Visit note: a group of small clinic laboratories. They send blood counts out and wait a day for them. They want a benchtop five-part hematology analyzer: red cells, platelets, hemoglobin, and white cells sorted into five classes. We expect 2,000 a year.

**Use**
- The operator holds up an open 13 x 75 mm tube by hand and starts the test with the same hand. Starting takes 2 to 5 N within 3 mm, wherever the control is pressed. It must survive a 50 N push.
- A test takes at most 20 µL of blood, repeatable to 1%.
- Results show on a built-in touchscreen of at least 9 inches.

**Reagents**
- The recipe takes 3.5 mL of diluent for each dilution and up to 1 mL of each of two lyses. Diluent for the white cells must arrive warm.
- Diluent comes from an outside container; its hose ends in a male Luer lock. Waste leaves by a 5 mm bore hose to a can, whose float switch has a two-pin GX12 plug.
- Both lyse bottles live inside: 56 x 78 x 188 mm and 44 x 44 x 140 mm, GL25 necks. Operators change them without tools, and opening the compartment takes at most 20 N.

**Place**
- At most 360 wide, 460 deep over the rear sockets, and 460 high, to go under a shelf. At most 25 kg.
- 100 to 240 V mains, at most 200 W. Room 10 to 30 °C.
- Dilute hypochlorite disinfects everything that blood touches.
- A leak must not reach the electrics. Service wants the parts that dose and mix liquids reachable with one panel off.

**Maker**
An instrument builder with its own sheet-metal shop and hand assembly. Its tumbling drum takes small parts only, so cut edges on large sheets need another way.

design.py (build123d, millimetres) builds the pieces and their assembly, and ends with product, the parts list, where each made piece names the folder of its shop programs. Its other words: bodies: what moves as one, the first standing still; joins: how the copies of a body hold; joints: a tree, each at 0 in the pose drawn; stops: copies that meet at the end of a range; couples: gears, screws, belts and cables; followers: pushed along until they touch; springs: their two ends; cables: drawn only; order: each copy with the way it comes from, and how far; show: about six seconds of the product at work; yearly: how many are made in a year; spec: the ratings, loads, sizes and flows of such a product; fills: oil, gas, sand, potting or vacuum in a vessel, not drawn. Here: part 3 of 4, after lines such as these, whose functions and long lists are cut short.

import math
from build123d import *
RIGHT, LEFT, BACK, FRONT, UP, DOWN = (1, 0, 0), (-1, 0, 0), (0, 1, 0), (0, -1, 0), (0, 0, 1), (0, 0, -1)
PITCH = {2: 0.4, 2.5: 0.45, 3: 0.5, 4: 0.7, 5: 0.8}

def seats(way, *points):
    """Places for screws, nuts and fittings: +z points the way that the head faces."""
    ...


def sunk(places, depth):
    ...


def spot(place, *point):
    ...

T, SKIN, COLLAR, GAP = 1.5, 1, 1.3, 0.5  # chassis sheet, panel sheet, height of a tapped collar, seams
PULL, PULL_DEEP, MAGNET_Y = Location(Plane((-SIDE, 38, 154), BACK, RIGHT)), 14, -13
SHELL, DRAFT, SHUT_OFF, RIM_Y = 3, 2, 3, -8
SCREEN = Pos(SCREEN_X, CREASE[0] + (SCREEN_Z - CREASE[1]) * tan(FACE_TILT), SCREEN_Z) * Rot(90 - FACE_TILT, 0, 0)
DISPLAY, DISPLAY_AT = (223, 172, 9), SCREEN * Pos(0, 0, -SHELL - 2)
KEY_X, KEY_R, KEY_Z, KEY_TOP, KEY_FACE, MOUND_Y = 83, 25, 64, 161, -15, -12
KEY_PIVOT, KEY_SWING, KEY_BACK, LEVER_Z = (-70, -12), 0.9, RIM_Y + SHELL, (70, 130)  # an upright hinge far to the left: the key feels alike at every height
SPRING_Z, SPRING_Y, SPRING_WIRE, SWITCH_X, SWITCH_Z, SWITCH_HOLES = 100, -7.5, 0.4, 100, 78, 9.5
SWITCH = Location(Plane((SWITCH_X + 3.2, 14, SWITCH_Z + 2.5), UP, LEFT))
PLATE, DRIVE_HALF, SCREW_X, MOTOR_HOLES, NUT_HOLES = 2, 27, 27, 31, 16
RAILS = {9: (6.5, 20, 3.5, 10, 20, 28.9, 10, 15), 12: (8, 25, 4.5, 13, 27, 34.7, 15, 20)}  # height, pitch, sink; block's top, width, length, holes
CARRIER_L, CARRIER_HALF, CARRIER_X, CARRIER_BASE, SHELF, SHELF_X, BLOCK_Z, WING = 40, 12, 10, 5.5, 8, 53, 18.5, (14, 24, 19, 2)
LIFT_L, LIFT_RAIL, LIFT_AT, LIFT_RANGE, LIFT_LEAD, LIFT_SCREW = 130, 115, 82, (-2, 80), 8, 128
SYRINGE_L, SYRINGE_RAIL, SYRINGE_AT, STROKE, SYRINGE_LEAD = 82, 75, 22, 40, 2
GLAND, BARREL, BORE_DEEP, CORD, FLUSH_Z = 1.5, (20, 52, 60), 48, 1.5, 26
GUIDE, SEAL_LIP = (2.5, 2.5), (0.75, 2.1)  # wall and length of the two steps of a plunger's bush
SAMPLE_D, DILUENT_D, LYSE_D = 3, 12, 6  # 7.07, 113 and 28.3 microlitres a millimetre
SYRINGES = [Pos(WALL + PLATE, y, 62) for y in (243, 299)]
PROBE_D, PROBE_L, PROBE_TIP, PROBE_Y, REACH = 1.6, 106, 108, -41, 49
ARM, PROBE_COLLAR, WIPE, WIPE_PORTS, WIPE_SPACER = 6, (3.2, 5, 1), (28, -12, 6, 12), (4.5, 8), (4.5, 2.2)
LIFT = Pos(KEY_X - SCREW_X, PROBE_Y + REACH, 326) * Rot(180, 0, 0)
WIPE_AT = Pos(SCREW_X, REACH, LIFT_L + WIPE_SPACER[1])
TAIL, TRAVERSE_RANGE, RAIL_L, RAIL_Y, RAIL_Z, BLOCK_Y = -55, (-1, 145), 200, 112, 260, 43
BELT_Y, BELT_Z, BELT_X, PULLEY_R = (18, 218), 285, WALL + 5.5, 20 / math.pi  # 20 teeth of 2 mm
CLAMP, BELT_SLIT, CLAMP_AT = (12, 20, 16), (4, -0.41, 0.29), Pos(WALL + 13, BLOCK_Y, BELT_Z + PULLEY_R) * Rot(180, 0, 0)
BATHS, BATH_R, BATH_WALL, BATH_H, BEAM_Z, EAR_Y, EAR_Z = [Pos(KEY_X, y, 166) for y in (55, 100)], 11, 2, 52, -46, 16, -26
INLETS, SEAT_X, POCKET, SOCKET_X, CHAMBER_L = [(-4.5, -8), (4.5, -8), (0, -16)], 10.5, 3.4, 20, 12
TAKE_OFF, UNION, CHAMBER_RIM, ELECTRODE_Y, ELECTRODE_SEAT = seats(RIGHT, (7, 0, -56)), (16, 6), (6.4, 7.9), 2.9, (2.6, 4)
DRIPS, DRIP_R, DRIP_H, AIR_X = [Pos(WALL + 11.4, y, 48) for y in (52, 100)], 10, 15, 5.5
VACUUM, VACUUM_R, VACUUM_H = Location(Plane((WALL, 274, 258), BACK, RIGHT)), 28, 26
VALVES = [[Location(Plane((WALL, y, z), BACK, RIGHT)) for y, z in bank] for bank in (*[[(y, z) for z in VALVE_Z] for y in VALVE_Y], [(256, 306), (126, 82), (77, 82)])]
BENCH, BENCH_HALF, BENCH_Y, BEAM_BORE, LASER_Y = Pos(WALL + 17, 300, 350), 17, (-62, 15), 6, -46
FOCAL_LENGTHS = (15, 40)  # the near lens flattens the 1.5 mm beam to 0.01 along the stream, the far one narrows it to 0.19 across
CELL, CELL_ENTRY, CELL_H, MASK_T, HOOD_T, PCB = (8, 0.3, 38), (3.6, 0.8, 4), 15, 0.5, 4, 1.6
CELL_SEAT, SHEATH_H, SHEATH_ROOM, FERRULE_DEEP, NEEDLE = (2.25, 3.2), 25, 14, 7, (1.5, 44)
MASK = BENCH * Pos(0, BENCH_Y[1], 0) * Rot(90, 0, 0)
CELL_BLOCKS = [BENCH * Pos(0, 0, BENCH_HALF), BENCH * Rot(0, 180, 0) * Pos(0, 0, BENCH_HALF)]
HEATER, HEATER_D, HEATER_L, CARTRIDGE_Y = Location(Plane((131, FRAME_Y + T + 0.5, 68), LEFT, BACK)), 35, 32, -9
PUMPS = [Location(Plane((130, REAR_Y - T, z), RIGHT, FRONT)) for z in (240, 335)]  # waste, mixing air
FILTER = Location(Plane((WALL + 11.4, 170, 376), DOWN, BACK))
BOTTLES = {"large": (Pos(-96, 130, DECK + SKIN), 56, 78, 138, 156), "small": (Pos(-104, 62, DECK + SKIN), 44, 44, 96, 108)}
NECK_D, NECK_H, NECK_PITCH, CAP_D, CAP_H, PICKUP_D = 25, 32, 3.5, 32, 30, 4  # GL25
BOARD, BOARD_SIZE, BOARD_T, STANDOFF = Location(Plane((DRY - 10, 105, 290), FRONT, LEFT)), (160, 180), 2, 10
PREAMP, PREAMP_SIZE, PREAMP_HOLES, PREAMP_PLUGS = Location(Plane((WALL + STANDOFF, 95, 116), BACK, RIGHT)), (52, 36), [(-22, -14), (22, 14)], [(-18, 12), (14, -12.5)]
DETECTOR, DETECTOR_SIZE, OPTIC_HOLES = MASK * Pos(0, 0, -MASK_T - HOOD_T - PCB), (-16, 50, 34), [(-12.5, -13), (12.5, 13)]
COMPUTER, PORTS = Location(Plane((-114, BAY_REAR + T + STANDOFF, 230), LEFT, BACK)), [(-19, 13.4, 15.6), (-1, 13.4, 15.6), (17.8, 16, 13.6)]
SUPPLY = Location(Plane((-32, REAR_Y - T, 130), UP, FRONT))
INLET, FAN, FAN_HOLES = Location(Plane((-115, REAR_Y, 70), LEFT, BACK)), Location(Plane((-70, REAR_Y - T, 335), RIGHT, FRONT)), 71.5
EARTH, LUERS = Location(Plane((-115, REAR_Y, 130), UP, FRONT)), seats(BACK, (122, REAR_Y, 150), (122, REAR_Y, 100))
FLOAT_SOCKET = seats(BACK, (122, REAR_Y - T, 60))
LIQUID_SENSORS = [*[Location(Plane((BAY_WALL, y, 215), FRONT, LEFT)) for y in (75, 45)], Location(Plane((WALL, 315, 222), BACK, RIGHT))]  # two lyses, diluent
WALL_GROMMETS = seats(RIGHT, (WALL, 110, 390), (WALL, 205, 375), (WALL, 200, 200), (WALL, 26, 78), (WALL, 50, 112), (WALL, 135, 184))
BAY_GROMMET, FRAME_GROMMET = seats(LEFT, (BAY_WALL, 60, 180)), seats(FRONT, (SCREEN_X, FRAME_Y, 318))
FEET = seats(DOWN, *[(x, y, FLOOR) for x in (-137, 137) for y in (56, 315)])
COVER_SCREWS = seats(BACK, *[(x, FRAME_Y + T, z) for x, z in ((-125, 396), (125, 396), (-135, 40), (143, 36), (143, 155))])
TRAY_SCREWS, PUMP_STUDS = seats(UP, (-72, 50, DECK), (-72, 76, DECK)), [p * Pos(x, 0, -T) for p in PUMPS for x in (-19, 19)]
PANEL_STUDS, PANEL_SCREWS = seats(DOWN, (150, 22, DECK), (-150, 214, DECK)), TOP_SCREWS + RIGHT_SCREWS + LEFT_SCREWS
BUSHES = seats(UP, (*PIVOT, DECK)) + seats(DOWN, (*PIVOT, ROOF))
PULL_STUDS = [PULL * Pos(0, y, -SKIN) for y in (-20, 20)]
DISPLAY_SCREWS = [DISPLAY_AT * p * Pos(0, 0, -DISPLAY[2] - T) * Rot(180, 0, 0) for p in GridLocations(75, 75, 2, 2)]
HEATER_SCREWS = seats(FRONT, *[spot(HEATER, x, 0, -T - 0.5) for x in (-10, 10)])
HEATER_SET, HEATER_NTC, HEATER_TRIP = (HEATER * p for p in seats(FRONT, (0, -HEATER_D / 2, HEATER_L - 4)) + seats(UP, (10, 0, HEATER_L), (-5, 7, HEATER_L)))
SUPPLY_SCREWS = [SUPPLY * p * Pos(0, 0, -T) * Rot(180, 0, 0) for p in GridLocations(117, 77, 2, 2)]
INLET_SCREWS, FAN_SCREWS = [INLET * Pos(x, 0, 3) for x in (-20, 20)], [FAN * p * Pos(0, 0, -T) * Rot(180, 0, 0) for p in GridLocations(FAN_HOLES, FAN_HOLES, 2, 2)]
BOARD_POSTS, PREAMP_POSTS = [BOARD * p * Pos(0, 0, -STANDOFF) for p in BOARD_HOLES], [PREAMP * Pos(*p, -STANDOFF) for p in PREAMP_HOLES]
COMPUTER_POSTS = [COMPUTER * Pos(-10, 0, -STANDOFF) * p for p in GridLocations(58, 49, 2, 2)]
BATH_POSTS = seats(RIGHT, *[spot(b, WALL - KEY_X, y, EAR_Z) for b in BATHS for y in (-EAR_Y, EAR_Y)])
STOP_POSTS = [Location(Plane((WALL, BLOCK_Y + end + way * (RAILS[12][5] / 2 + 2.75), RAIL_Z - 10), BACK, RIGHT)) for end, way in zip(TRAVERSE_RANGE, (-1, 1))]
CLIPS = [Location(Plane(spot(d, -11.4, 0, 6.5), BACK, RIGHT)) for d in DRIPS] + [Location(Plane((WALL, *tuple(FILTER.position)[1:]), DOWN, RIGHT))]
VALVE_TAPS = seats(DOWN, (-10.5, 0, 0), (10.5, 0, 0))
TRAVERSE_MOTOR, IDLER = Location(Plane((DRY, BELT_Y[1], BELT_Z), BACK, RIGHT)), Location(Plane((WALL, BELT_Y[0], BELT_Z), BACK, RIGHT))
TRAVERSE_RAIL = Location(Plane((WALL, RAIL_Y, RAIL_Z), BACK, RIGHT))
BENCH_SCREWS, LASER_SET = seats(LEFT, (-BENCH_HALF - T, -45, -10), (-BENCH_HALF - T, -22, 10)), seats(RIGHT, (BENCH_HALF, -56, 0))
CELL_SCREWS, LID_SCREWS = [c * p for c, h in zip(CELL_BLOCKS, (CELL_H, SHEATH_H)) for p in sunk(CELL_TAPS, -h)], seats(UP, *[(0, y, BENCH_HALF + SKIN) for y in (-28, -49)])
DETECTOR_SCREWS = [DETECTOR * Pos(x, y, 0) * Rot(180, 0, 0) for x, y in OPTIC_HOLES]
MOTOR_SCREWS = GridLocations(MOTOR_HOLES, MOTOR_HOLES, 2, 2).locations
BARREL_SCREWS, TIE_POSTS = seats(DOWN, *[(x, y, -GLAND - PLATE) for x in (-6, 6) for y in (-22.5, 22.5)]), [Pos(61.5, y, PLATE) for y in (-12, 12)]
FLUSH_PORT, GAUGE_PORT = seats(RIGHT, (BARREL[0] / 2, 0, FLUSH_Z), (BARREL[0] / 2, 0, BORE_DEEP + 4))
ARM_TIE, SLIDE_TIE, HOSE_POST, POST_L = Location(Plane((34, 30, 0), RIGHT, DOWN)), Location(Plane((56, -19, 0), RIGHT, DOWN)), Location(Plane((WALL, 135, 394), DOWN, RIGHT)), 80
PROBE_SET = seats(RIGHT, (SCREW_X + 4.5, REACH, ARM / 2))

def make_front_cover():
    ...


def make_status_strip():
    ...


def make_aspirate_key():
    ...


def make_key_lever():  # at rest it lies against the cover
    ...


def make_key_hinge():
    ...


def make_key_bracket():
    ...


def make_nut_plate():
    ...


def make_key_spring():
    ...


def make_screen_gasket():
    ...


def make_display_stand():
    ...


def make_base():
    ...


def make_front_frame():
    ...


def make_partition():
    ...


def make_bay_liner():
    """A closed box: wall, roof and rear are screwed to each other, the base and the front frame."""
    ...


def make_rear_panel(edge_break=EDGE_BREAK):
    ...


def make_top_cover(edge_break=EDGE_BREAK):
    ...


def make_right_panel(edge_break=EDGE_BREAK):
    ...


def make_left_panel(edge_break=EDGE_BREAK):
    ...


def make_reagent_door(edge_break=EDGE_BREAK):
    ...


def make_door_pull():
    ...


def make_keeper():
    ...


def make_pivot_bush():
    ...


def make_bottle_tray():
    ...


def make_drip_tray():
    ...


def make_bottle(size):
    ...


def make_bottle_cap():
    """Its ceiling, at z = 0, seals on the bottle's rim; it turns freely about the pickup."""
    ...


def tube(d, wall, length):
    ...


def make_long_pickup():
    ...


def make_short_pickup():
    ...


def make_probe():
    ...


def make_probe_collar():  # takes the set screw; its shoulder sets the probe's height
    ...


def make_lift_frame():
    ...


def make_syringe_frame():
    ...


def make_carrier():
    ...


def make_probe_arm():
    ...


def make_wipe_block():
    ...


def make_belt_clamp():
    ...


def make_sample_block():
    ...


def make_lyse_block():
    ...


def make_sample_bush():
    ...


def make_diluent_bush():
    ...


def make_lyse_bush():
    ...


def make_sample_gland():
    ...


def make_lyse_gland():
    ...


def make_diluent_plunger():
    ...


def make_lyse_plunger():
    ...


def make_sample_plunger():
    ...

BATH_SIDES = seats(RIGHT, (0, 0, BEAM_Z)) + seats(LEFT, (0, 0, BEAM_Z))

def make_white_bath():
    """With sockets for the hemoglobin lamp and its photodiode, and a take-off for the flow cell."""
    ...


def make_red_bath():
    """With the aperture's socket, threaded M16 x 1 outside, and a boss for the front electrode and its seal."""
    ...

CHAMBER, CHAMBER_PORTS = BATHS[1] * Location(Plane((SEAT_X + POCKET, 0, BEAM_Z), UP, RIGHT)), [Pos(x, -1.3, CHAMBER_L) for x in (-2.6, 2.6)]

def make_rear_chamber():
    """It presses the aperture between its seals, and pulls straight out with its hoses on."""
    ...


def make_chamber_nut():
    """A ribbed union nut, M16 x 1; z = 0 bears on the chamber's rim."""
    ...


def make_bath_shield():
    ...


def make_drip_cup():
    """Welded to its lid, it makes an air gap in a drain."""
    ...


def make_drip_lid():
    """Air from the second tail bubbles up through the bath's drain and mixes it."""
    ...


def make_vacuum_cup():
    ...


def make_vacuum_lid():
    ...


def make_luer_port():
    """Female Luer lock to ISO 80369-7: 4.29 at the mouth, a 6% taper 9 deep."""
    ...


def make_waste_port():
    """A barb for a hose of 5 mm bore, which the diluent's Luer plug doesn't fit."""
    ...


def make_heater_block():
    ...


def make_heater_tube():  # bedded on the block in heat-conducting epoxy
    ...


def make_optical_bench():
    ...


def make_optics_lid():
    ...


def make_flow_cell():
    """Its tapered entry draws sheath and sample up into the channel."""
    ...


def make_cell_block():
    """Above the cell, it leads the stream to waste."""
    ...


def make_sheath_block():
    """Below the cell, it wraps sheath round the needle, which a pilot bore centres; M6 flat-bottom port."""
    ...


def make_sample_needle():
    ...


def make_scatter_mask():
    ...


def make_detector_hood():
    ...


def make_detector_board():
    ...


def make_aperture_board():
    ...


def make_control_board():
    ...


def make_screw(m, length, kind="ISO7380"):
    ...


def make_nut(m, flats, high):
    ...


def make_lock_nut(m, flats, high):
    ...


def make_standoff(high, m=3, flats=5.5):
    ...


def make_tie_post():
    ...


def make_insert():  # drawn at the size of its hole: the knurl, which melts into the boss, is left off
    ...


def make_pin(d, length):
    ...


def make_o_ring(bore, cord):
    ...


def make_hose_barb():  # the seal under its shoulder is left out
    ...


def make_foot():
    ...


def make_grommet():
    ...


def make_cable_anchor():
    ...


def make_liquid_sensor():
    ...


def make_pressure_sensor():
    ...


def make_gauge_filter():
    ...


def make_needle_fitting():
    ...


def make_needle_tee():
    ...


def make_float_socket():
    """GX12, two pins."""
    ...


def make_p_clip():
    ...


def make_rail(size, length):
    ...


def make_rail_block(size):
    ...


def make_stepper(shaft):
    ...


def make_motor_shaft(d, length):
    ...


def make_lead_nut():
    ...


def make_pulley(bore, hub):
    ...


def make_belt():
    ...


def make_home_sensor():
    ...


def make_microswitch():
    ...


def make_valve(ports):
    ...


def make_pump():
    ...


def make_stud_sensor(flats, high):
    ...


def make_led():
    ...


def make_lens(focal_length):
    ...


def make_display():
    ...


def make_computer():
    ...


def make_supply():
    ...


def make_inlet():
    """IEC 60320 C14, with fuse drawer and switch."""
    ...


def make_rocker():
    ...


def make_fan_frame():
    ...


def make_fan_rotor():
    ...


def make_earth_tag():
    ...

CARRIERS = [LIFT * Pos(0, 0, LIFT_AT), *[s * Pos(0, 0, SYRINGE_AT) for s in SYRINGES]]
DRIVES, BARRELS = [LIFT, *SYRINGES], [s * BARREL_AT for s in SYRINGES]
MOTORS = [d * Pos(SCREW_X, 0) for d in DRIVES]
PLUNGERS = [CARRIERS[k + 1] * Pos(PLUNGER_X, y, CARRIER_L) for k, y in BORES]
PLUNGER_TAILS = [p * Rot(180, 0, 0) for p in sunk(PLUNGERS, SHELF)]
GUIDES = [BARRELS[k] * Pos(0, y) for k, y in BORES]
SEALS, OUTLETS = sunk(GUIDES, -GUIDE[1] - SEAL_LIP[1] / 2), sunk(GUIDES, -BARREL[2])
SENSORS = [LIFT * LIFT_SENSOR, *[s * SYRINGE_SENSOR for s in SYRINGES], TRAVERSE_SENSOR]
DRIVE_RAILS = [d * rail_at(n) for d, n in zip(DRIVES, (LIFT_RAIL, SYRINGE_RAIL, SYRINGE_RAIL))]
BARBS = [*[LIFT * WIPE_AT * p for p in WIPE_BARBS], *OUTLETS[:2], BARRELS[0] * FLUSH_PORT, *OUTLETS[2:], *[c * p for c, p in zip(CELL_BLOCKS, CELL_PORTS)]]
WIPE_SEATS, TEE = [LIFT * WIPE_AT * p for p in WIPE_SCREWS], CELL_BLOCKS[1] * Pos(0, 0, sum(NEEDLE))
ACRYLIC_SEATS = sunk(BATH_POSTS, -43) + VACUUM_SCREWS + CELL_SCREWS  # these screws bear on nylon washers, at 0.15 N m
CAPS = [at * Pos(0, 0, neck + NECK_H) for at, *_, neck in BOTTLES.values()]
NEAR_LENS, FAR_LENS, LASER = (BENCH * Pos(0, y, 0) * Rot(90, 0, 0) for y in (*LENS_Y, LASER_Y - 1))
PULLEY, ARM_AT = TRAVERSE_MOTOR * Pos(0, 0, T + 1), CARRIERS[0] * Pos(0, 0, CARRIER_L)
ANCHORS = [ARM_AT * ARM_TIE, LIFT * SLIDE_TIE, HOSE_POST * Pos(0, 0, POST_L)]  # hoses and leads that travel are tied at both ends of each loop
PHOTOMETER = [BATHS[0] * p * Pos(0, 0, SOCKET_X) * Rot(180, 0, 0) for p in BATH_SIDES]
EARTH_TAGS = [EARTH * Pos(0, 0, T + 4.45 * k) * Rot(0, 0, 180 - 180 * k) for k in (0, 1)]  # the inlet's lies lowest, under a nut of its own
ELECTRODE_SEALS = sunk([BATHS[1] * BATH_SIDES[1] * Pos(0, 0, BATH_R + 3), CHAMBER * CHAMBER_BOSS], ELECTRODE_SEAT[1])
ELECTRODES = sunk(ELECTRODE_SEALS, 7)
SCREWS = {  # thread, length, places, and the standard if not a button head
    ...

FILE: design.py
    "Sheath screw": (3, 30, sunk(CELL_SCREWS[2:], -0.5)),
    "Lid screw": (3, 6, [BENCH * p for p in LID_SCREWS]),
    "Detector screw": (3, 12, DETECTOR_SCREWS),
    "Probe set screw": (2, 3, [ARM_AT * p for p in sunk(PROBE_SET, 0.02)], "ISO4026"),
    "Pulley set screw, thread lock": (3, 5, [PULLEY * p for p in seats(RIGHT, (7, 0, 12.5))], "ISO4026"),
    "Laser set screw": (3, 10, [BENCH * p for p in sunk(LASER_SET, 1)], "ISO4026"),
    "Heater set screw": (3, 5, sunk([HEATER_SET], 0.52), "ISO4026"),
}


def copies(piece, places):
    return [p * piece for p in places]


def screws(name):
    m, length, places, *kind = SCREWS[name]
    return copies(make_screw(m, length, *kind), places)


if __name__ == "__main__":
    assembly = Compound(children=[
        Pos() * make_base(),  # Base-1
        Pos() * make_front_frame(),  # Front frame-1
        Pos() * make_partition(),  # Partition-1
        Pos() * make_bay_liner(),  # Bay liner-1
        Pos() * make_rear_panel(),  # Rear panel-1
        Pos() * make_top_cover(),  # Top cover-1
        Pos() * make_right_panel(),  # Right panel-1
        Pos() * make_left_panel(),  # Left panel-1
        *copies(make_pin(3, 6), PANEL_STUDS),  # Panel stud
        *copies(make_foot(), FEET),  # Foot
        *copies(make_grommet(), WALL_GROMMETS + BAY_GROMMET + FRAME_GROMMET),  # Grommet
        Pos() * make_front_cover(),  # Front cover-1
        *copies(make_insert(), sunk(COVER_SCREWS, T)),  # Cover insert
        Pos() * make_status_strip(),  # Status strip-1
        Pos() * make_display_stand(),  # Display stand-1
        DISPLAY_AT * make_display(),  # Touchscreen-1
        SCREEN * Pos(0, 0, -SHELL - 2) * make_screen_gasket(),  # Screen gasket-1
        Pos() * make_aspirate_key(),  # Aspirate key-1
        Pos() * make_key_bracket(),  # Key bracket-1
        Pos() * make_key_lever(),  # Key lever-1
        Pos() * make_key_hinge(),  # Key hinge-1
        Pos(*KEY_PIVOT, LEVER_Z[0] - 2.5) * make_pin(3, 65),  # Key pin-1
        Pos(KEY_X, SPRING_Y, SPRING_Z) * Rot(-90, 0, 0) * make_key_spring(),  # Key spring-1
        SWITCH * make_microswitch(),  # Key switch-1
        SWITCH * Pos(-2.5, -6.1, 3.2) * Rot(90, 0, 0) * make_pin(2, 2.8),  # Key switch plunger-1
        SWITCH * Pos(0, 0, -T - PLATE) * make_nut_plate(),  # Nut plate-1
        Pos() * make_reagent_door(),  # Reagent door-1
        PULL * make_door_pull(),  # Door pull-1
        PULL * Pos(MAGNET_Y, 0, PULL_DEEP) * make_pin(10, 3),  # Door magnet-1
        *copies(make_pin(3, 10), PULL_STUDS),  # Door stud
        *copies(make_nut(3, 5.5, 2.4), sunk(PULL_STUDS, -SKIN - 2.5)),  # Door nut
        Pos() * make_keeper(),  # Keeper-1
        *copies(make_pivot_bush(), BUSHES),  # Pivot bush
        Pos() * make_bottle_tray(),  # Bottle tray-1
        Pos() * make_drip_tray(),  # Drip tray-1
        BOTTLES["large"][0] * make_bottle("large"),  # Large bottle-1
        BOTTLES["small"][0] * make_bottle("small"),  # Small bottle-1
        CAPS[0] * make_bottle_cap(),  # Red cap-1
        CAPS[1] * make_bottle_cap(),  # Green cap-1
        *copies(tube(7, 1.6, 4), [c * Pos(0, 0, z) for c in CAPS for z in (13, -4.3)]),  # Pickup sleeve
        BOTTLES["large"][0] * Pos(0, 0, 4) * make_long_pickup(),  # Long pickup-1
        BOTTLES["small"][0] * Pos(0, 0, 4) * make_short_pickup(),  # Short pickup-1
        TRAVERSE_RAIL * make_rail(12, RAIL_L),  # Traverse rail-1
        TRAVERSE_RAIL * Pos(BLOCK_Y - RAIL_Y, 0) * make_rail_block(12),  # Traverse carriage-1
        TRAVERSE_MOTOR * make_stepper(5),  # Traverse motor-1
        TRAVERSE_MOTOR * make_motor_shaft(5, 24),  # Traverse shaft-1
        PULLEY * make_pulley(5, 7),  # Pulley-1
        IDLER * Pos(0, 0, 1) * make_pulley(5.06, 0),  # Idler-1
        IDLER * tube(5, 0.95, 10.2),  # Idler hub-1
        Location(Plane((BELT_X, sum(BELT_Y) / 2, BELT_Z), BACK, RIGHT)) * make_belt(),  # Belt-1
        CLAMP_AT * make_belt_clamp(),  # Belt clamp-1
        LIFT * make_lift_frame(),  # Lift frame-1
        DRIVE_RAILS[0] * make_rail(9, LIFT_RAIL),  # Lift rail-1
        CARRIERS[0] * Location(Plane((0, 0, BLOCK_Z), UP, RIGHT)) * make_rail_block(9),  # Lift carriage-1
        MOTORS[0] * make_stepper(8),  # Lift motor-1
        MOTORS[0] * make_motor_shaft(8, LIFT_SCREW),  # Lift lead screw-1
        CARRIERS[0] * Pos(SCREW_X, 0, CARRIER_L - SHELF) * make_lead_nut(),  # Lift nut-1
        *copies(make_carrier(), CARRIERS),  # Carrier
        *copies(make_cable_anchor(), ANCHORS),  # Cable anchor
        HOSE_POST * make_standoff(POST_L),  # Hose post-1
        *copies(make_home_sensor(), SENSORS),  # Home sensor
        ARM_AT * make_probe_arm(),  # Probe arm-1
        Pos(KEY_X, PROBE_Y, PROBE_TIP) * make_probe(),  # Probe-1
        ARM_AT * Pos(SCREW_X, REACH, ARM) * Rot(180, 0, 0) * make_probe_collar(),  # Probe collar-1
        LIFT * WIPE_AT * make_wipe_block(),  # Wipe block-1
        *copies(tube(WIPE_SPACER[0], 0.65, WIPE_SPACER[1]), sunk(WIPE_SEATS, WIPE_SPACER[1])),  # Wipe spacer
        *copies(tube(7, 1.9, 0.5), WIPE_SEATS),  # Wipe washer
        *copies(make_syringe_frame(), SYRINGES),  # Syringe frame
        *copies(make_tie_post(), [s * p for s in SYRINGES for p in TIE_POSTS]),  # Tie post
        *copies(make_rail(9, SYRINGE_RAIL), DRIVE_RAILS[1:]),  # Syringe rail
        *copies(make_rail_block(9), [c * Location(Plane((0, 0, BLOCK_Z), UP, RIGHT)) for c in CARRIERS[1:]]),  # Syringe carriage
        *copies(make_stepper(8), MOTORS[1:]),  # Syringe motor
        *copies(make_motor_shaft(8, 100), MOTORS[1:]),  # Syringe lead screw
        *copies(make_lead_nut(), [c * Pos(SCREW_X, 0, CARRIER_L - SHELF) for c in CARRIERS[1:]]),  # Syringe nut
        BARRELS[0] * make_sample_block(),  # Sample block-1
        BARRELS[1] * make_lyse_block(),  # Lyse block-1
        BARRELS[0] * make_sample_gland(),  # Sample gland-1
        BARRELS[1] * make_lyse_gland(),  # Lyse gland-1
        PLUNGERS[0] * make_sample_plunger(),  # Sample plunger-1
        PLUNGERS[1] * make_diluent_plunger(),  # Diluent plunger-1
        *copies(make_lyse_plunger(), PLUNGERS[2:]),  # Lyse plunger
        PLUNGERS[0] * make_nut(3, 5.5, 1.5),  # Plunger nut-1
        *copies(tube(7, 1.9, 0.5), PLUNGER_TAILS),  # Wave washer
        *copies(make_lock_nut(3, 5.5, 4), sunk(PLUNGER_TAILS, -0.5)),  # Plunger lock nut
        GUIDES[0] * make_sample_bush(),  # Sample bush-1
        GUIDES[1] * make_diluent_bush(),  # Diluent bush-1
        *copies(make_lyse_bush(), GUIDES[2:]),  # Lyse bush
        SEALS[0] * make_o_ring(SAMPLE_D + 2 * SEAL_LIP[0], CORD),  # Sample seal-1
        SEALS[1] * make_o_ring(DILUENT_D + 2 * SEAL_LIP[0], CORD),  # Diluent seal-1
        *copies(make_o_ring(LYSE_D + 2 * SEAL_LIP[0], CORD), SEALS[2:]),  # Lyse seal
        *copies(make_hose_barb(), BARBS),  # Hose barb
        BARRELS[1] * GAUGE_PORT * make_pressure_sensor(),  # Pressure sensor-1
        *copies(make_liquid_sensor(), LIQUID_SENSORS),  # Liquid sensor
        BATHS[0] * make_white_bath(),  # White bath-1
        BATHS[1] * make_red_bath(),  # Red bath-1
        PHOTOMETER[1] * make_led(),  # Hemoglobin lamp-1
        PHOTOMETER[0] * make_led(),
        *copies(make_o_ring(7, CORD), sunk([CHAMBER], 0.6) + sunk([CHAMBER], POCKET - 0.6)),  # Aperture seal
        CHAMBER * Pos(0, 0, -POCKET / 2 - 0.5) * tube(10, 4.975, 1),  # Aperture-1
        CHAMBER * make_rear_chamber(),  # Rear chamber-1
        CHAMBER * Pos(0, 0, CHAMBER_RIM[1]) * make_chamber_nut(),  # Chamber nut-1
        *copies(tube(2.8, 1, ELECTRODE_SEAT[1]), ELECTRODE_SEALS),  # Electrode seal
        PREAMP * make_aperture_board(),  # Aperture board-1
        *copies(make_pin(1, 15), ELECTRODES),  # Electrode
        *copies(make_standoff(40), BATH_POSTS),  # Bath standoff
        Pos() * make_bath_shield(),  # Bath shield-1
        *copies(make_drip_cup(), [d * Rot(180, 0, 0) for d in DRIPS]),  # Drip cup
        *copies(make_drip_lid(), DRIPS),  # Drip lid
        FILTER * make_gauge_filter(),  # Gauge filter-1
        *copies(make_p_clip(), CLIPS),  # Chamber clip
        VACUUM * make_vacuum_lid(),  # Vacuum lid-1
        VACUUM * Pos(0, 0, 3) * make_vacuum_cup(),  # Vacuum cup-1
        *copies(make_valve((-1, 0, 1)), VALVES[1] + VALVES[0][6:] + VALVES[2][2:]),  # Changeover valve
        *copies(make_valve((-1, 1)), VALVES[0][:6] + VALVES[2][:2]),  # Drain valve
        PUMPS[0] * make_pump(),  # Waste pump-1
        PUMPS[1] * make_pump(),  # Air pump-1
        *copies(make_pin(4, 12), PUMP_STUDS),  # Pump stud
        *copies(make_lock_nut(4, 7, 5), sunk(PUMP_STUDS, -T - 4)),  # Pump nut
        LUERS[0] * make_luer_port(),  # Luer port-1
        LUERS[1] * make_waste_port(),  # Waste port-1
        FLOAT_SOCKET[0] * make_float_socket(),  # Float socket-1
        FLOAT_SOCKET[0] * Pos(0, 0, T) * make_nut(12, 14, 2),  # Socket nut-1
        *copies(make_nut(8, 13, 4), sunk(LUERS, T + 4)),  # Port nut
        HEATER * make_heater_block(),  # Heater block-1
        HEATER * make_heater_tube(),  # Heater tube-1
        HEATER * Pos(0, CARTRIDGE_Y, HEATER_L - 20) * make_pin(5.96, 20),  # Cartridge heater-1
        HEATER_NTC * make_stud_sensor(6, 6),  # Thermistor-1
        HEATER_TRIP * make_stud_sensor(14, 10),  # Thermal cut-out-1
        *copies(tube(7, 1.9, 0.5), sunk(HEATER_SCREWS, T + 0.5)),  # Heater washer
        *copies(tube(7, 1.9, 0.5), ACRYLIC_SEATS),  # Nylon washer
        BENCH * make_optical_bench(),  # Optical bench-1
        NEAR_LENS * make_lens(FOCAL_LENGTHS[0]),  # Near lens-1
        FAR_LENS * Rot(0, 0, 90) * make_lens(FOCAL_LENGTHS[1]),  # Far lens-1
        BENCH * make_optics_lid(),  # Optics lid-1
        LASER * make_pin(12, 30),  # Laser-1
        BENCH * make_flow_cell(),  # Flow cell-1
        *copies(make_o_ring(4, CORD), sunk(CELL_BLOCKS, 0.6 - CELL_SEAT[1])),  # Cell seal
        CELL_BLOCKS[0] * make_cell_block(),  # Cell block-1
        CELL_BLOCKS[1] * make_sheath_block(),  # Sheath block-1
        CELL_BLOCKS[1] * Pos(0, 0, NEEDLE[0]) * make_sample_needle(),  # Sample needle-1
        CELL_BLOCKS[1] * Pos(0, 0, SHEATH_H - FERRULE_DEEP) * make_needle_fitting(),  # Needle fitting-1
        TEE * make_needle_tee(),  # Needle tee-1
        MASK * make_scatter_mask(),  # Scatter mask-1
        MASK * Pos(0, 0, -MASK_T) * make_detector_hood(),  # Detector hood-1
        DETECTOR * make_detector_board(),  # Detector board-1
        BOARD * make_control_board(),  # Control board-1
        COMPUTER * make_computer(),  # Computer module-1
        *copies(make_standoff(STANDOFF), BOARD_POSTS + STOP_POSTS + PREAMP_POSTS),  # Standoff
        *copies(make_standoff(STANDOFF, 2.5, 5), COMPUTER_POSTS),  # Computer standoff
        SUPPLY * make_supply(),  # Power supply-1
        INLET * make_inlet(),  # Mains inlet-1
        INLET * Pos(0, 14, 2) * Rot(0, -9, 0) * make_rocker(),  # Mains rocker-1
        FAN * make_fan_frame(),  # Fan-1
        FAN * make_fan_rotor(),  # Fan rotor-1
        *copies(make_lock_nut(4, 7, 5), [p * Rot(180, 0, 0) for p in sunk(FAN_SCREWS, T + 25)]),  # Fan nut
        EARTH * make_pin(4, 12),  # Earth stud-1
        *copies(make_earth_tag(), EARTH_TAGS),  # Earth tag
        *copies(tube(8, 1.85, 0.5), PANEL_SCREWS + sunk(EARTH_TAGS, -0.75)),  # Toothed washer
        *copies(make_nut(4, 7, 3.2), sunk(EARTH_TAGS, -1.25)),  # Earth nut
        *screws("Foot screw"),  # Foot screw
        *screws("Floor screw"),  # Floor screw
        *screws("Front screw"),  # Front screw
        *screws("Rear screw"),  # Rear screw
        *screws("Panel screw"),  # Panel screw
        *screws("Cover screw"),  # Cover screw
        *screws("Strip screw"),  # Strip screw
        *screws("Stand screw"),  # Stand screw
        *screws("Tray screw"),  # Tray screw
        *screws("Pivot screw, thread lock"),  # Pivot screw, thread lock
        *screws("Clip screw"),  # Clip screw
        *screws("Fan screw"),  # Fan screw
        *screws("Inlet screw"),  # Inlet screw
        *screws("Supply screw"),  # Supply screw
        *screws("Display screw"),  # Display screw
        *screws("Bracket screw"),  # Bracket screw
        *screws("Switch screw"),  # Switch screw
        *screws("Heater screw"),  # Heater screw
        *screws("Board screw"),  # Board screw
        *screws("Computer screw"),  # Computer screw
        *screws("Traverse rail screw"),  # Traverse rail screw
        *screws("Rail screw"),  # Rail screw
        *screws("Sensor screw"),  # Sensor screw
        *screws("Motor screw, thread lock"),  # Motor screw, thread lock
        *screws("Carrier screw"),  # Carrier screw
        *screws("Nut screw, thread lock"),  # Nut screw, thread lock
        *screws("Shelf screw, thread lock"),  # Shelf screw, thread lock
        *screws("Barrel screw"),  # Barrel screw
        *screws("Drive screw"),  # Drive screw
        *screws("Slide screw"),  # Slide screw
        *screws("Clamp screw"),  # Clamp screw
        *screws("Wipe screw"),  # Wipe screw
        *screws("Idler screw, thread lock"),  # Idler screw, thread lock
        *screws("Bath screw"),  # Bath screw
        *screws("Shield screw"),  # Shield screw
        *screws("Chamber screw"),  # Chamber screw
        *screws("Valve screw"),  # Valve screw
        *screws("Bench screw"),  # Bench screw
        *screws("Cell screw"),  # Cell screw
        *screws("Sheath screw"),  # Sheath screw

        *screws("Lid screw"),  # Lid screw
        *screws("Roof screw"),  # Roof screw
        *screws("Lever screw"),  # Lever screw
        *screws("Post screw"),  # Post screw
        *screws("Anchor screw"),  # Anchor screw
        *screws("Detector screw"),  # Detector screw
        *screws("Probe set screw"),  # Probe set screw
        *screws("Pulley set screw, thread lock"),  # Pulley set screw, thread lock
        *screws("Laser set screw"),  # Laser set screw
        *screws("Heater set screw"),  # Heater set screw
    ])


def ids(piece, *numbers):
    return [f"{piece}-{n}" for n in numbers]


def run(piece, first, last):
    return ids(piece, *range(first, last + 1))


def ones(*pieces):
    return [f"{p}-1" for p in pieces]


def way_of(place):
    return tuple(Plane(place).z_dir)


def threads(male, d, pitch, places, length):
    return [{"male": male, "d": d, "pitch": pitch, "from": spot(p, 0, 0, 0), "to": spot(p, 0, 0, -length)} for p in places]


def made(material, finish, *names, **more):
    return {n: {"folder": n.lower().replace(" ", "_"), "material": material, "finish": finish, **more} for n in names}


def unit(name, bought, material, finish, grams, **more):
    return {name: {"bought": bought, "material": material, "finish": finish, "grams": grams, **more}}


def screw_stepper(name, lead, length):
    bought = f"NEMA 17 stepper motor with lead screw Tr8 x {lead} x {length} and nut, 1.3 A, 60 N"
    return {**unit(f"{name} motor", bought, "laminated steel", "black paint", 214, threads=threads(False, 3, 0.5, MOTOR_SCREWS, 4.5)),
            **unit(f"{name} lead screw", bought, "stainless steel 304", "steel", length / 3, threads=threads(True, 8, 2, [Pos(0, 0, length)], length - 3)),
            **unit(f"{name} nut", bought, "brass", "brass", 14, threads=threads(False, 8, 2, [Pos(0, 0, 10)], 15))}


def guide(name, size, length):
    top, _, _, along, across = RAILS[size][3:]
    bought = f"profile rail and carriage miniature {size}, standard, {length} long, {1.86 if size == 9 else 2.84} kN"
    taps = threads(False, 3, 0.5, [p * Pos(0, 0, top) for p in GridLocations(along, across, 2, 2)], 3.5)
    return {**unit(f"{name} rail", bought, "bearing steel", "steel", length * size ** 2 / 215), **unit(f"{name} carriage", bought, "bearing steel", "steel", size ** 2 / 5, threads=taps)}


def standoff(name, high, m=3, flats=5.5):
    return unit(name, f"male-female hexagon standoff M{m} x {high} + 6, {flats} across flats, brass", "brass", "brass", 0.04 * flats * high,
                threads=threads(True, m, PITCH[m], [Pos()], 6) + threads(False, m, PITCH[m], [Pos(0, 0, high)], 6))


WHITE, STEPPER, IDLER_UNIT = "#e9e8e8 paint", "NEMA 17 stepper motor 42 x 34 with socket, 1.3 A, 0.26 N m", "timing idler GT2, 20 teeth, 6 mm belt, on ball bearings, bore 3"
MICROSWITCH, MAINS, FAN_UNIT = "snap-action microswitch 20 x 10 x 6.4, pin plunger, 1.5 N, 5 A", "IEC appliance inlet with switch and fuse, C14, 10 A, screwed, fuse link T 3.15 A", "brushless fan 80 x 80 x 25, 24 V 2.4 W, 64 m3/h"
CAP_THREAD, STUD_THREAD = threads(False, NECK_D, NECK_PITCH, [Pos()], 2 * NECK_PITCH), threads(True, 3, 0.5, [Pos()], 5)
VALVE_THREADS = threads(False, 3, 0.5, VALVE_TAPS, 8)
PIECES = {
    **made("galvanised steel DX51D", "zinc steel", "Base", "Front frame", "Partition", "Bay liner", "Rear panel", "Display stand", "Key bracket", "Key lever", "Key hinge", "Nut plate", "Keeper", "Lift frame", "Syringe frame"),
    **made("steel DC01", WHITE, "Top cover", "Right panel", "Left panel", "Reagent door"),
    **made("stainless steel 304", "stainless steel 304", "Bath shield", "Sample gland", "Lyse gland", "Key spring"),
    **made("stainless steel 304", "blackened steel", "Scatter mask", "Optics lid"),
    **made("stainless steel 316", "stainless steel 316", "Probe", "Probe collar", "Sample needle", "Long pickup", "Short pickup", "Heater tube", "Sample plunger", "Diluent plunger", "Lyse plunger"),
    **made("PTFE", "white plastic", "Sample bush", "Diluent bush", "Lyse bush"),
    **made("PP", "grey plastic", "Bottle tray", "Drip tray"),
    **made("aluminium 6061-T6", "aluminium", "Carrier", "Probe arm", "Belt clamp", "Heater block"),
    **made("aluminium 6061-T6", "black anodised aluminium", "Optical bench"),
    **made("PC-ABS V0", "#f1f0f0 plastic", "Front cover"),
    **made("PC", "#1c1714 plastic", "Status strip", "Aspirate key"),
    **made("ABS", "black plastic", "Door pull"),
    **made("acetal (POM)", "black plastic", "Detector hood"),
    **made("brass C360", "brass", "Pivot bush"),
    **made("acrylic", "clear", "Sample block", "Lyse block", "Cell block", "Sheath block", "Rear chamber", "White bath", "Vacuum cup", "Vacuum lid"),
    **made("PS medical", "clear", "Drip cup", "Drip lid"),
    **made("acrylic", "clear", "Red bath", threads=threads(True, UNION[0], 1, [BATH_SIDES[0] * Pos(0, 0, SOCKET_X)], UNION[1])),
    **made("PP", "white plastic", "Chamber nut", threads=threads(False, UNION[0], 1, [Pos()], UNION[1] + 1)),
    **made("PVDF", "white plastic", "Wipe block"),
    **made("PP", "#c0281e plastic", "Red cap", folder="bottle_cap", threads=CAP_THREAD),
    **made("PP", "#2e9a4a plastic", "Green cap", folder="bottle_cap", threads=CAP_THREAD),
    **{f"{size.capitalize()} bottle": {"bought": f"reagent bottle {ml} ml with GL25 neck", "material": "HDPE", "finish": "white plastic",
                                       "threads": threads(True, NECK_D, NECK_PITCH, [Pos(0, 0, BOTTLES[size][4] + NECK_H)], 12)} for size, ml in (("large", 500), ("small", 150))},
    **made("foam", "black foam", "Screen gasket"),
    **made("quartz glass", "clear", "Flow cell"),
    **made("FR4", "green", "Control board", "Detector board", "Aperture board"),
    **{name: {"bought": f"{kind[0] if kind else 'ISO7380'} {'M' * (kind != ['TAPPING'])}{m}x{length}"} for name, (m, length, _, *kind) in SCREWS.items()},
    **{name: {"bought": size} for name, size in {
        "Cover insert": "INSERT M4x6", "Key pin": "ISO2338 3x65", "Door magnet": "MAGNET 10x3", "Door stud": "STUD M3x10", "Door nut": "ISO4032 M3",
        "Plunger nut": "ISO4035 M3", "Port nut": "ISO4035 M8x1", "Heater washer": "NYLON M3", "Earth stud": "STUD M4x12", "Earth nut": "ISO4032 M4",
        "Plunger lock nut": "ISO10511 M3", "Fan nut": "ISO10511 M4", "Pump nut": "ISO10511 M4", "Pump stud": "STUD M4x12",
        "Panel stud": "STUD M3x6", "Wave washer": "DIN137 M3", "Wipe washer": "ISO7089 M3", "Nylon washer": "NYLON M3"}.items()},
    **{name: {"bought": f"ORING {size}", "material": "rubber FKM"} for name, size in {
        "Sample seal": "4.5x1.5", "Diluent seal": "13.5x1.5", "Lyse seal": "7.5x1.5", "Aperture seal": "7x1.5", "Cell seal": "4x1.5"}.items()},
    **screw_stepper("Lift", LIFT_LEAD, LIFT_SCREW), **screw_stepper("Syringe", SYRINGE_LEAD, 100),
    **guide("Traverse", 12, RAIL_L), **guide("Lift", 9, LIFT_RAIL), **guide("Syringe", 9, SYRINGE_RAIL),
    **standoff("Standoff", STANDOFF), **standoff("Bath standoff", 40), **standoff("Hose post", POST_L), **standoff("Computer standoff", STANDOFF, 2.5, 5),
    **unit("Traverse motor", STEPPER, "laminated steel", "black paint", 216, threads=threads(False, 3, 0.5, MOTOR_SCREWS, 4.5)),
    **unit("Traverse shaft", STEPPER, "stainless steel 303", "steel", 4),
    **unit("Pulley", "timing pulley GT2, 20 teeth, 6 mm belt, bore 5", "aluminium 6061", "aluminium", 6, threads=threads(False, 3, 0.5, seats(RIGHT, (8, 0, 12.5)), 5.5)),
    **unit("Idler", IDLER_UNIT, "aluminium 6061", "aluminium", 4), **unit("Idler hub", IDLER_UNIT, "stainless steel 440C", "steel", 1),
    **unit("Belt", "timing belt round-tooth 2 mm, 6 wide, endless, 440 long, 220 teeth", "rubber", "black rubber", 3.2, flexible=True),
    **unit("Foot", "screw-on rubber foot 20 x 10 for M4", "rubber", "black rubber", 3.4),
    **unit("Grommet", "push-in rubber grommet 20 x 15 with a tapered lip, 1.5 mm panel", "rubber", "black rubber", 1.9),
    **unit("Pickup sleeve", "silicone sleeve 3.8 x 7 x 4", "silicone", "clear", 0.12), **unit("Electrode seal", "FKM sleeve 0.8 x 2.8 x 4", "rubber FKM", "black rubber", 0.04),
    **unit("Tie post", "female-female hexagon standoff M3 x 80, 5.5 across flats, stainless", "stainless steel 303", "steel", 15.5, threads=threads(False, 3, 0.5, [Pos(0, 0, z) for z in (8, SYRINGE_L - PLATE)], 8)),
    **unit("Wipe spacer", "spacer ring 3.2 x 4.5 x 2.2, stainless", "stainless steel 303", "steel", 0.14),
    **unit("Luer port", "panel-mount female Luer lock, M8 x 1, barb for 3 mm hose, PP", "PP", "white plastic", 0.7, threads=threads(True, 8, 1, [Pos()], 7)),
    **unit("Waste port", "bulkhead hose union M8 x 1, barbs for 3 and 5 mm hose, PP", "PP", "#c0281e plastic", 0.7, threads=threads(True, 8, 1, [Pos()], 7)),
    **unit("Float socket", "two-pin panel socket GX12, M12 x 1, 5 A", "zinc alloy, nickel plated", "nickel", 6, threads=threads(True, 12, 1, [Pos(0, 0, 9.5)], 9.5)),  # for the float switch of the waste can
    **unit("Socket nut", "panel nut M12 x 1, 14 across flats, 2 thick", "brass, nickel plated", "nickel", 1, threads=threads(False, 12, 1, [Pos(0, 0, 2)], 2)),
    **unit("Liquid sensor", "clip-on optical liquid sensor for 4.5 mm tube, 5 V 0.1 W", "PC", "black plastic", 2.5),
    **unit("Pressure sensor", "liquid pressure sensor 0 to 6 bar absolute with NTC 10k, M5 with EPDM face seal, 316, 5 V 0.05 W", "stainless steel 316", "stainless steel 316", 12, threads=threads(True, 5, 0.8, [Pos()], 3.8)),
    **unit("Gauge filter", "in-line hydrophobic filter 20 mm, PTFE membrane 0.2 um, tails for 3 mm hose", "PP", "white plastic", 2.5),
    **unit("Needle fitting", "flangeless fitting M6 with ETFE ferrule for 1.6 mm tube, PEEK", "PEEK", "#c8b48c plastic", 0.9, threads=threads(True, 6, 1, [Pos(0, 0, 9)], 7)),
    **unit("Needle tee", "three-way corner union, one ferrule for 1.6 mm tube and two tails for 1.3 mm hose, PEEK", "PEEK", "#c8b48c plastic", 1.1),
    **unit("Cable anchor", "screw-on cable tie mount 14 x 8 for M3, with its tie", "pa6", "white plastic", 0.4),
    **unit("Chamber clip", "nylon P-clip 20 mm, 12 wide, M5, black", "pa6", "black plastic", 1.9),
    **unit("Touchscreen", "10.4 inch TFT display with touch film, 800 x 600, 5 V 6 W", "glass", "#b9c8dc plastic", 480,
           threads=threads(False, 3, 0.5, [DISPLAY_AT.inverse() * p for p in sunk(DISPLAY_SCREWS, T)], 5.5)),
    **unit("Computer module", "single-board computer 85 x 56, 4 USB-A and RJ45, 5 V 5 W", "FR4", "green plastic", 46),
    **unit("Key switch", MICROSWITCH, "pbt", "black plastic", 1.6), **unit("Key switch plunger", MICROSWITCH, "pbt", "red plastic", 0.02),
    **unit("Home sensor", "slotted photo-interrupter, 8 mm slot, 5 V 0.1 W", "PC", "black plastic", 3),
    **unit("Changeover valve", "3/2 diaphragm solenoid valve 16 mm, tails for 3 mm hose, PPS and EPDM, 24 V 2.5 W", "PPS", "black plastic", 36, threads=VALVE_THREADS),
    **unit("Drain valve", "2/2 diaphragm solenoid valve 16 mm, tails for 3 mm hose, PPS and EPDM, 24 V 2.5 W", "PPS", "black plastic", 35, threads=VALVE_THREADS),
    **unit("Hose barb", "hose barb fitting M5 with EPDM face seal, hose 3 mm, straight, 316", "stainless steel 316", "stainless steel 316", 1.6, threads=threads(True, 5, 0.8, [Pos()], 3.8)),
    **unit("Waste pump", "brushless diaphragm liquid pump 0.6 l/min, PP and EPDM, 24 V 6 W", "PP", "black plastic", 160),
    **unit("Air pump", "brushless diaphragm air pump 0.5 l/min with inlet filter, 24 V 3 W", "PP", "black plastic", 150),
    **unit("Aperture", "ruby aperture disc 10 x 1, 50 um bore", "ruby", "#b0203a glass", 0.3),  # drawn with a plain bore; as sold, a cone leaves only a short land of 50 um
    "Electrode": {"bought": "platinum wire electrode 1 x 15", "material": "platinum", "finish": "steel"},
    "Hemoglobin lamp": {"bought": "LED 5", "finish": "green plastic"},
    **unit("Hemoglobin photodiode", "silicon photodiode in a 5 mm lens case", "epoxy", "clear", 0.3),
    **unit("Laser", "laser diode module 12 x 30, 650 nm 5 mW, focusable round beam of 1.5 mm, 5 V 0.2 W", "brass", "brass", 14),
    **{f"{name} lens": {"bought": f"plano-convex cylinder lens 12 mm, f {f}, coated", "material": "glass", "finish": "clear"} for name, f in zip(("Near", "Far"), FOCAL_LENGTHS)},
    **unit("Cartridge heater", "cartridge heater 6 x 20, 24 V 40 W", "stainless steel 304", "stainless steel 304", 4),
    **unit("Thermistor", "NTC thermistor 10k, M3 stud", "brass", "brass", 2, threads=STUD_THREAD),
    **unit("Thermal cut-out", "bimetal thermal cut-out 70 C, 5 A, M3 stud", "aluminium", "black plastic", 5, threads=STUD_THREAD),
    **unit("Power supply", "enclosed power supply 24 V 150 W, 6.5 A, 159 x 97 x 30", "aluminium", "aluminium", 480,
           threads=threads(False, 3, 0.5, [SUPPLY.inverse() * p for p in sunk(SUPPLY_SCREWS, T)], 3)),
    **unit("Mains inlet", MAINS, "pa6", "black plastic", 28), **unit("Mains rocker", MAINS, "pc", "red plastic", 1.5),
    **unit("Fan", FAN_UNIT, "pbt, glass-filled", "black plastic", 44), **unit("Fan rotor", FAN_UNIT, "pbt, glass-filled", "dark grey plastic", 30),
    **unit("Toothed washer", "serrated lock washer DIN 6798 A M4, 4.3 x 8 x 0.5", "spring steel", "zinc steel", 0.14),  # its teeth earth the panels through their paint
    **unit("Earth tag", "insulated ring terminal M4, 1.5 mm2", "copper", "tin", 0.7),
}


# Order of assembly; hoses and wires are laid as their ends go in, before the covers, and are no steps here
def put(names, way, travel, **more):
    return {"put": names if isinstance(names, list) else [names], "from": way, "travel": travel, **more}


def fit(name, first=1, last=None, **more):
    """Drives screws of one kind that all face the same way."""
    _, length, places, *_ = SCREWS[name]
    return put(run(name, first, last or len(places)), way_of(places[first - 1]), length + 2, **more)


def group(name, way, travel, first, *steps, **more):
    return [{"group": name, "steps": [{"put": first if isinstance(first, list) else [first]}, *steps]}, put("@" + name, way, travel, **more)]


def drive_steps(k, kind, n, rail, shifts):
    """Rail, carrier and motor of drive k; the carriage is pushed off the screws that it covers."""
    carriage, half = f"{kind} carriage-{n}", len(rail) // 2
    return [put([f"{kind} rail-{n}", carriage], RIGHT, 60),
            *[put(ids("Rail screw", *some), RIGHT, 8, aside={carriage: (0, 0, z)}) for some, z in zip((rail[:half], rail[half:]), shifts)],
            put(f"Home sensor-{k + 1}", RIGHT, 60), fit("Sensor screw", 2 * k + 1, 2 * k + 2), put(f"Carrier-{k + 1}", RIGHT, 60), fit("Carrier screw", 4 * k + 1, 4 * k + 4),
            put([f"{kind} {part}-{n}" for part in ("motor", "lead screw", "nut")], tuple(-v for v in way_of(DRIVES[k])), 155),
            fit("Motor screw, thread lock", 4 * k + 1, 4 * k + 4), fit("Nut screw, thread lock", 2 * k + 1, 2 * k + 2)]


def barbs(*numbers):
    return put(ids("Hose barb", *numbers), way_of(BARBS[numbers[0] - 1]), 6)


def syringe_steps(n, name, seals, bushes, ports, tails, *plungers):
    return [*group(f"{name} syringes", RIGHT, 60, f"Syringe frame-{n}", *drive_steps(n, "Syringe", n, range(4 * n + 3, 4 * n + 7), (20, -20)), *plungers,
                   put(ids("Wave washer", *tails), DOWN, 7), put(ids("Plunger lock nut", *tails), DOWN, 7), put(f"{name} gland-1", UP, 35),
                   *group(f"{name} barrel", UP, 35, f"{name} block-1", put(seals, DOWN, 6), put(bushes, DOWN, 6), *ports), fit("Barrel screw", 4 * n - 3, 4 * n),
                   put(ids("Tie post", 2 * n - 1, 2 * n), RIGHT, 12), fit("Post screw", 4 * n - 3, 4 * n - 2), fit("Post screw", 4 * n - 1, 4 * n)),
            put(run("Drive screw", 3 * n - 2, 3 * n), RIGHT, 75)]


SAMPLER = [
    put(ones("Traverse rail", "Traverse carriage"), RIGHT, 20), fit("Traverse rail screw", 3), fit("Traverse rail screw", 1, 2, aside={"Traverse carriage-1": (0, 70, 0)}),
    put(ids("Standoff", 5, 6), RIGHT, 8), put("Home sensor-4", RIGHT, 10), fit("Sensor screw", 7, 8),
    put(ones("Traverse motor", "Traverse shaft"), LEFT, 30), fit("Motor screw, thread lock", 13), put("Pulley-1", RIGHT, 30), fit("Pulley set screw, thread lock"),
    put(ones("Idler", "Idler hub"), RIGHT, 15), fit("Idler screw, thread lock"), {"put": ["Belt-1"], "in_place": "wound"},
    *group("lift", RIGHT, 60, "Lift frame-1", *drive_steps(0, "Lift", 1, range(1, 7), (-5, 55)), put("Probe arm-1", RIGHT, 60), fit("Shelf screw, thread lock", 1, 2),
           put(ids("Cable anchor", 1, 2), UP, 10), fit("Anchor screw", 1, 2), put("Belt clamp-1", LEFT, 20), fit("Clamp screw")),
    fit("Slide screw"), put("Hose post-1", RIGHT, 8), put("Cable anchor-3", RIGHT, 10), fit("Anchor screw", 3)]
BATH_STEPS = [
    put(run("Bath standoff", 1, 4) + ids("Standoff", 7, 8), RIGHT, 8), put("Aperture board-1", RIGHT, 40), fit("Board screw", 5),
    *group("white bath", RIGHT, 40, "White bath-1", put("Hemoglobin lamp-1", LEFT, 12), put("Hemoglobin photodiode-1", RIGHT, 12)),
    *group("red bath", RIGHT, 40, "Red bath-1", put("Electrode seal-1", LEFT, 6), put("Electrode-1", LEFT, 16), put("Aperture seal-2", RIGHT, 12), put("Aperture-1", RIGHT, 12), put("Aperture seal-1", RIGHT, 12),
           *group("rear chamber", RIGHT, 10, "Rear chamber-1", put("Electrode seal-2", RIGHT, 8), put("Electrode-2", RIGHT, 16)), put("Chamber nut-1", RIGHT, 20)),
    put(run("Nylon washer", 1, 4), RIGHT, 5), fit("Bath screw"),
    *[step for n in (1, 2) for step in group(f"air gap {n}", RIGHT, 30, f"Drip lid-{n}", put(f"Drip cup-{n}", DOWN, 10), put(f"Chamber clip-{n}", UP, 30))],
    *group("filter", RIGHT, 30, "Gauge filter-1", put("Chamber clip-3", BACK, 25)), fit("Clip screw"), put("Liquid sensor-3", RIGHT, 10), fit("Sensor screw", 13),
    *group("vacuum chamber", RIGHT, 40, "Vacuum lid-1", put("Vacuum cup-1", RIGHT, 10)), put(ids("Nylon washer", 5, 6), RIGHT, 5), fit("Chamber screw"),
    put(run("Changeover valve", 1, 11) + run("Drain valve", 1, 8), RIGHT, 30), fit("Valve screw")]
OPTICS = [
    *group("optics", RIGHT, 40, "Optical bench-1", put("Laser-1", FRONT, 20), fit("Laser set screw"),
           *group("cell inlet", DOWN, 20, "Sheath block-1", barbs(9), put("Sample needle-1", DOWN, 32), put("Needle fitting-1", DOWN, 30), put("Cell seal-2", UP, 5)),
           put(ids("Nylon washer", 9, 10), DOWN, 5), fit("Sheath screw"), put("Needle tee-1", DOWN, 10),
           put("Flow cell-1", UP, 40), *group("cell outlet", UP, 20, "Cell block-1", barbs(8), put("Cell seal-1", DOWN, 5)), put(ids("Nylon washer", 7, 8), UP, 5), fit("Cell screw"),
           *[put(n, BACK, 10) for n in ones("Scatter mask", "Detector hood", "Detector board")], fit("Detector screw"),
           put(ones("Near lens", "Far lens"), UP, 25), put("Optics lid-1", UP, 10), fit("Lid screw")), fit("Bench screw")]
ORDER = [
    {"put": ["Base-1"]}, put(ids("Panel stud", 1, 2), UP, 8), put(run("Foot", 1, 4), DOWN, 10), fit("Foot screw"),
    *group("wet wall", UP, 30, "Partition-1", put(run("Grommet", 1, 6), RIGHT, 8), *SAMPLER,
           *syringe_steps(1, "Sample", "Sample seal-1", "Sample bush-1", (barbs(3), barbs(5)), (1,), *group("plunger", UP, 40, "Sample plunger-1", put("Plunger nut-1", DOWN, 17))),
           *syringe_steps(2, "Lyse", *[[f"Diluent {part}-1", *ids(f"Lyse {part}", 1, 2)] for part in ("seal", "bush")], (barbs(4, 6, 7), put("Pressure sensor-1", RIGHT, 6)), (2, 3, 4),
                          put(["Diluent plunger-1", *ids("Lyse plunger", 1, 2)], UP, 40)),
           *BATH_STEPS, *OPTICS, put(run("Standoff", 1, 4), LEFT, 8), put("Control board-1", LEFT, 20), fit("Board screw", 1, 4)),
    fit("Floor screw", 1, 3), fit("Tray screw"),
    *group("bay", UP, 30, "Bay liner-1", put("Grommet-7", LEFT, 8), fit("Roof screw"), put(ids("Liquid sensor", 1, 2), LEFT, 10), fit("Sensor screw", 9, 12),
           put(run("Computer standoff", 1, 4), BACK, 8), put("Computer module-1", BACK, 20), fit("Computer screw")), fit("Floor screw", 4),
    *group("rear", BACK, 60, "Rear panel-1", put(["Earth stud-1", *run("Pump stud", 1, 4)], BACK, 14), *[put(name, FRONT, 14) for n in (1, 2) for name in (f"Earth tag-{n}", f"Toothed washer-{8 + n}", f"Earth nut-{n}")],
           put(ones("Mains inlet", "Mains rocker"), BACK, 35), fit("Inlet screw"), put("Power supply-1", FRONT, 10), fit("Supply screw"),
           put(ones("Fan", "Fan rotor"), FRONT, 10), fit("Fan screw"), put(run("Fan nut", 1, 4), FRONT, 10), put(ones("Luer port", "Waste port"), BACK, 18), put(ids("Port nut", 1, 2), FRONT, 16),
           put("Float socket-1", FRONT, 12), put("Socket nut-1", BACK, 12), put(ones("Waste pump", "Air pump"), FRONT, 14), put(run("Pump nut", 1, 4), FRONT, 10)), fit("Rear screw"),
    *group("front", FRONT, 90, "Front frame-1", put("Grommet-8", FRONT, 8), put("Keeper-1", BACK, 10), put("Key bracket-1", BACK, 10), put("Key hinge-1", FRONT, 10), fit("Bracket screw"),
           put(ones("Key switch", "Key switch plunger"), BACK, 20), put("Nut plate-1", BACK, 12), fit("Switch screw"), put("Key spring-1", FRONT, 15),
           *group("key", FRONT, 30, "Aspirate key-1", put("Key lever-1", BACK, 25), fit("Lever screw")), put("Key pin-1", UP, 66),
           put(ids("Heater washer", 1, 2), BACK, 5),
           *group("preheater", BACK, 20, "Heater block-1", put("Heater tube-1", BACK, 35), put("Cartridge heater-1", BACK, 22), fit("Heater set screw"), put(ones("Thermistor", "Thermal cut-out"), BACK, 7)),
           fit("Heater screw")), fit("Front screw"),
    *group("probe", DOWN, 20, "Probe-1", put("Probe collar-1", UP, 20)), fit("Probe set screw"),
    *group("wipe", DOWN, 88, "Wipe block-1", barbs(1), barbs(2)), put(ids("Wipe spacer", 1, 2), UP, 5), put(ids("Wipe washer", 1, 2), UP, 5), fit("Wipe screw"),
    *group("screen", FRONT, 20, "Touchscreen-1", put("Screen gasket-1", way_of(SCREEN), 5), put("Display stand-1", BACK, 20), fit("Display screw")),
    {"put": ["Stand screw-1"], "path": [(0, 20, 0), (-110, 0, 0)]}, {"put": run("Stand screw", 2, 4), "path": [(0, 14, 0), (0, 0, 190)]},
    *group("cover", FRONT, 70, "Front cover-1", put(run("Cover insert", 1, 5), BACK, 8), put("Status strip-1", FRONT, 10), fit("Strip screw")),
    # The cover hangs on its pegs while its screws go in through the open top and sides
    *[{"put": ids("Cover screw", *n), "path": [(0, y, 0), out]} for n, y, out in (((1, 2), 12, (0, 0, 30)), ((3,), 22, (-40, 0, 0)), ((4, 5), 45, (30, 0, 0)))],
    {"put": ["Top cover-1"], "path": [(0, 7, 0), (0, 0, 30)]}, put(run("Toothed washer", 1, 2), BACK, 5), fit("Panel screw", 1, 2),
    put("Bath shield-1", RIGHT, 125), fit("Shield screw"), {"put": ["Drip tray-1"], "path": [(0, 0, 6), (130, 0, 0)]}, {"put": ["Bottle tray-1"], "path": [(0, 0, 4), (-110, 0, 0)]},
    *[step for n, size, cap, pickup in ((1, "Large", "Red", "Long"), (2, "Small", "Green", "Short")) for step in (
        {"group": size, "steps": [{"put": [f"{size} bottle-1"]}, *group(cap, UP, 200, f"{cap} cap-1", put(f"{pickup} pickup-1", UP, 210), put(f"Pickup sleeve-{2 * n - 1}", UP, 16), put(f"Pickup sleeve-{2 * n}", DOWN, 190))]},
        {"put": ["@" + size], "path": [(0, 0, 14), (-100, 0, 0)]})],
    *group("door", LEFT, 40, "Reagent door-1", put(ids("Door stud", 1, 2), LEFT, 12), *group("pull", RIGHT, 12, "Door pull-1", put("Door magnet-1", RIGHT, 5)),
           put(ids("Door nut", 1, 2), RIGHT, 8), put("Pivot bush-1", DOWN, 8), put("Pivot bush-2", UP, 8)), fit("Pivot screw, thread lock", 1, 1), {"put": ["Pivot screw, thread lock-2"], "path": [(0, 0, 12), (-30, 0, 0)]},
    *[{"put": [f"{side} panel-1"], "path": [(0, 6, 0), (x, 0, 0)]} for side, x in (("Right", 30), ("Left", -30))], put(run("Toothed washer", 3, 8), BACK, 5), fit("Panel screw", 3)]


# Hoses and wires
def mouth(place, z=0, body="frame"):
    return [body, spot(place, 0, 0, z), way_of(place)]


def line(d, finish, start, end, *between):
    return {"d": d, "finish": finish, "through": [start, *[[(*body, "frame")[0], p, way] for p, way, *body in between], [*end[:2], tuple(-v for v in end[2])]]}


def hose(start, end, *between):
    return line(4.5, "clear", start, end, *between)
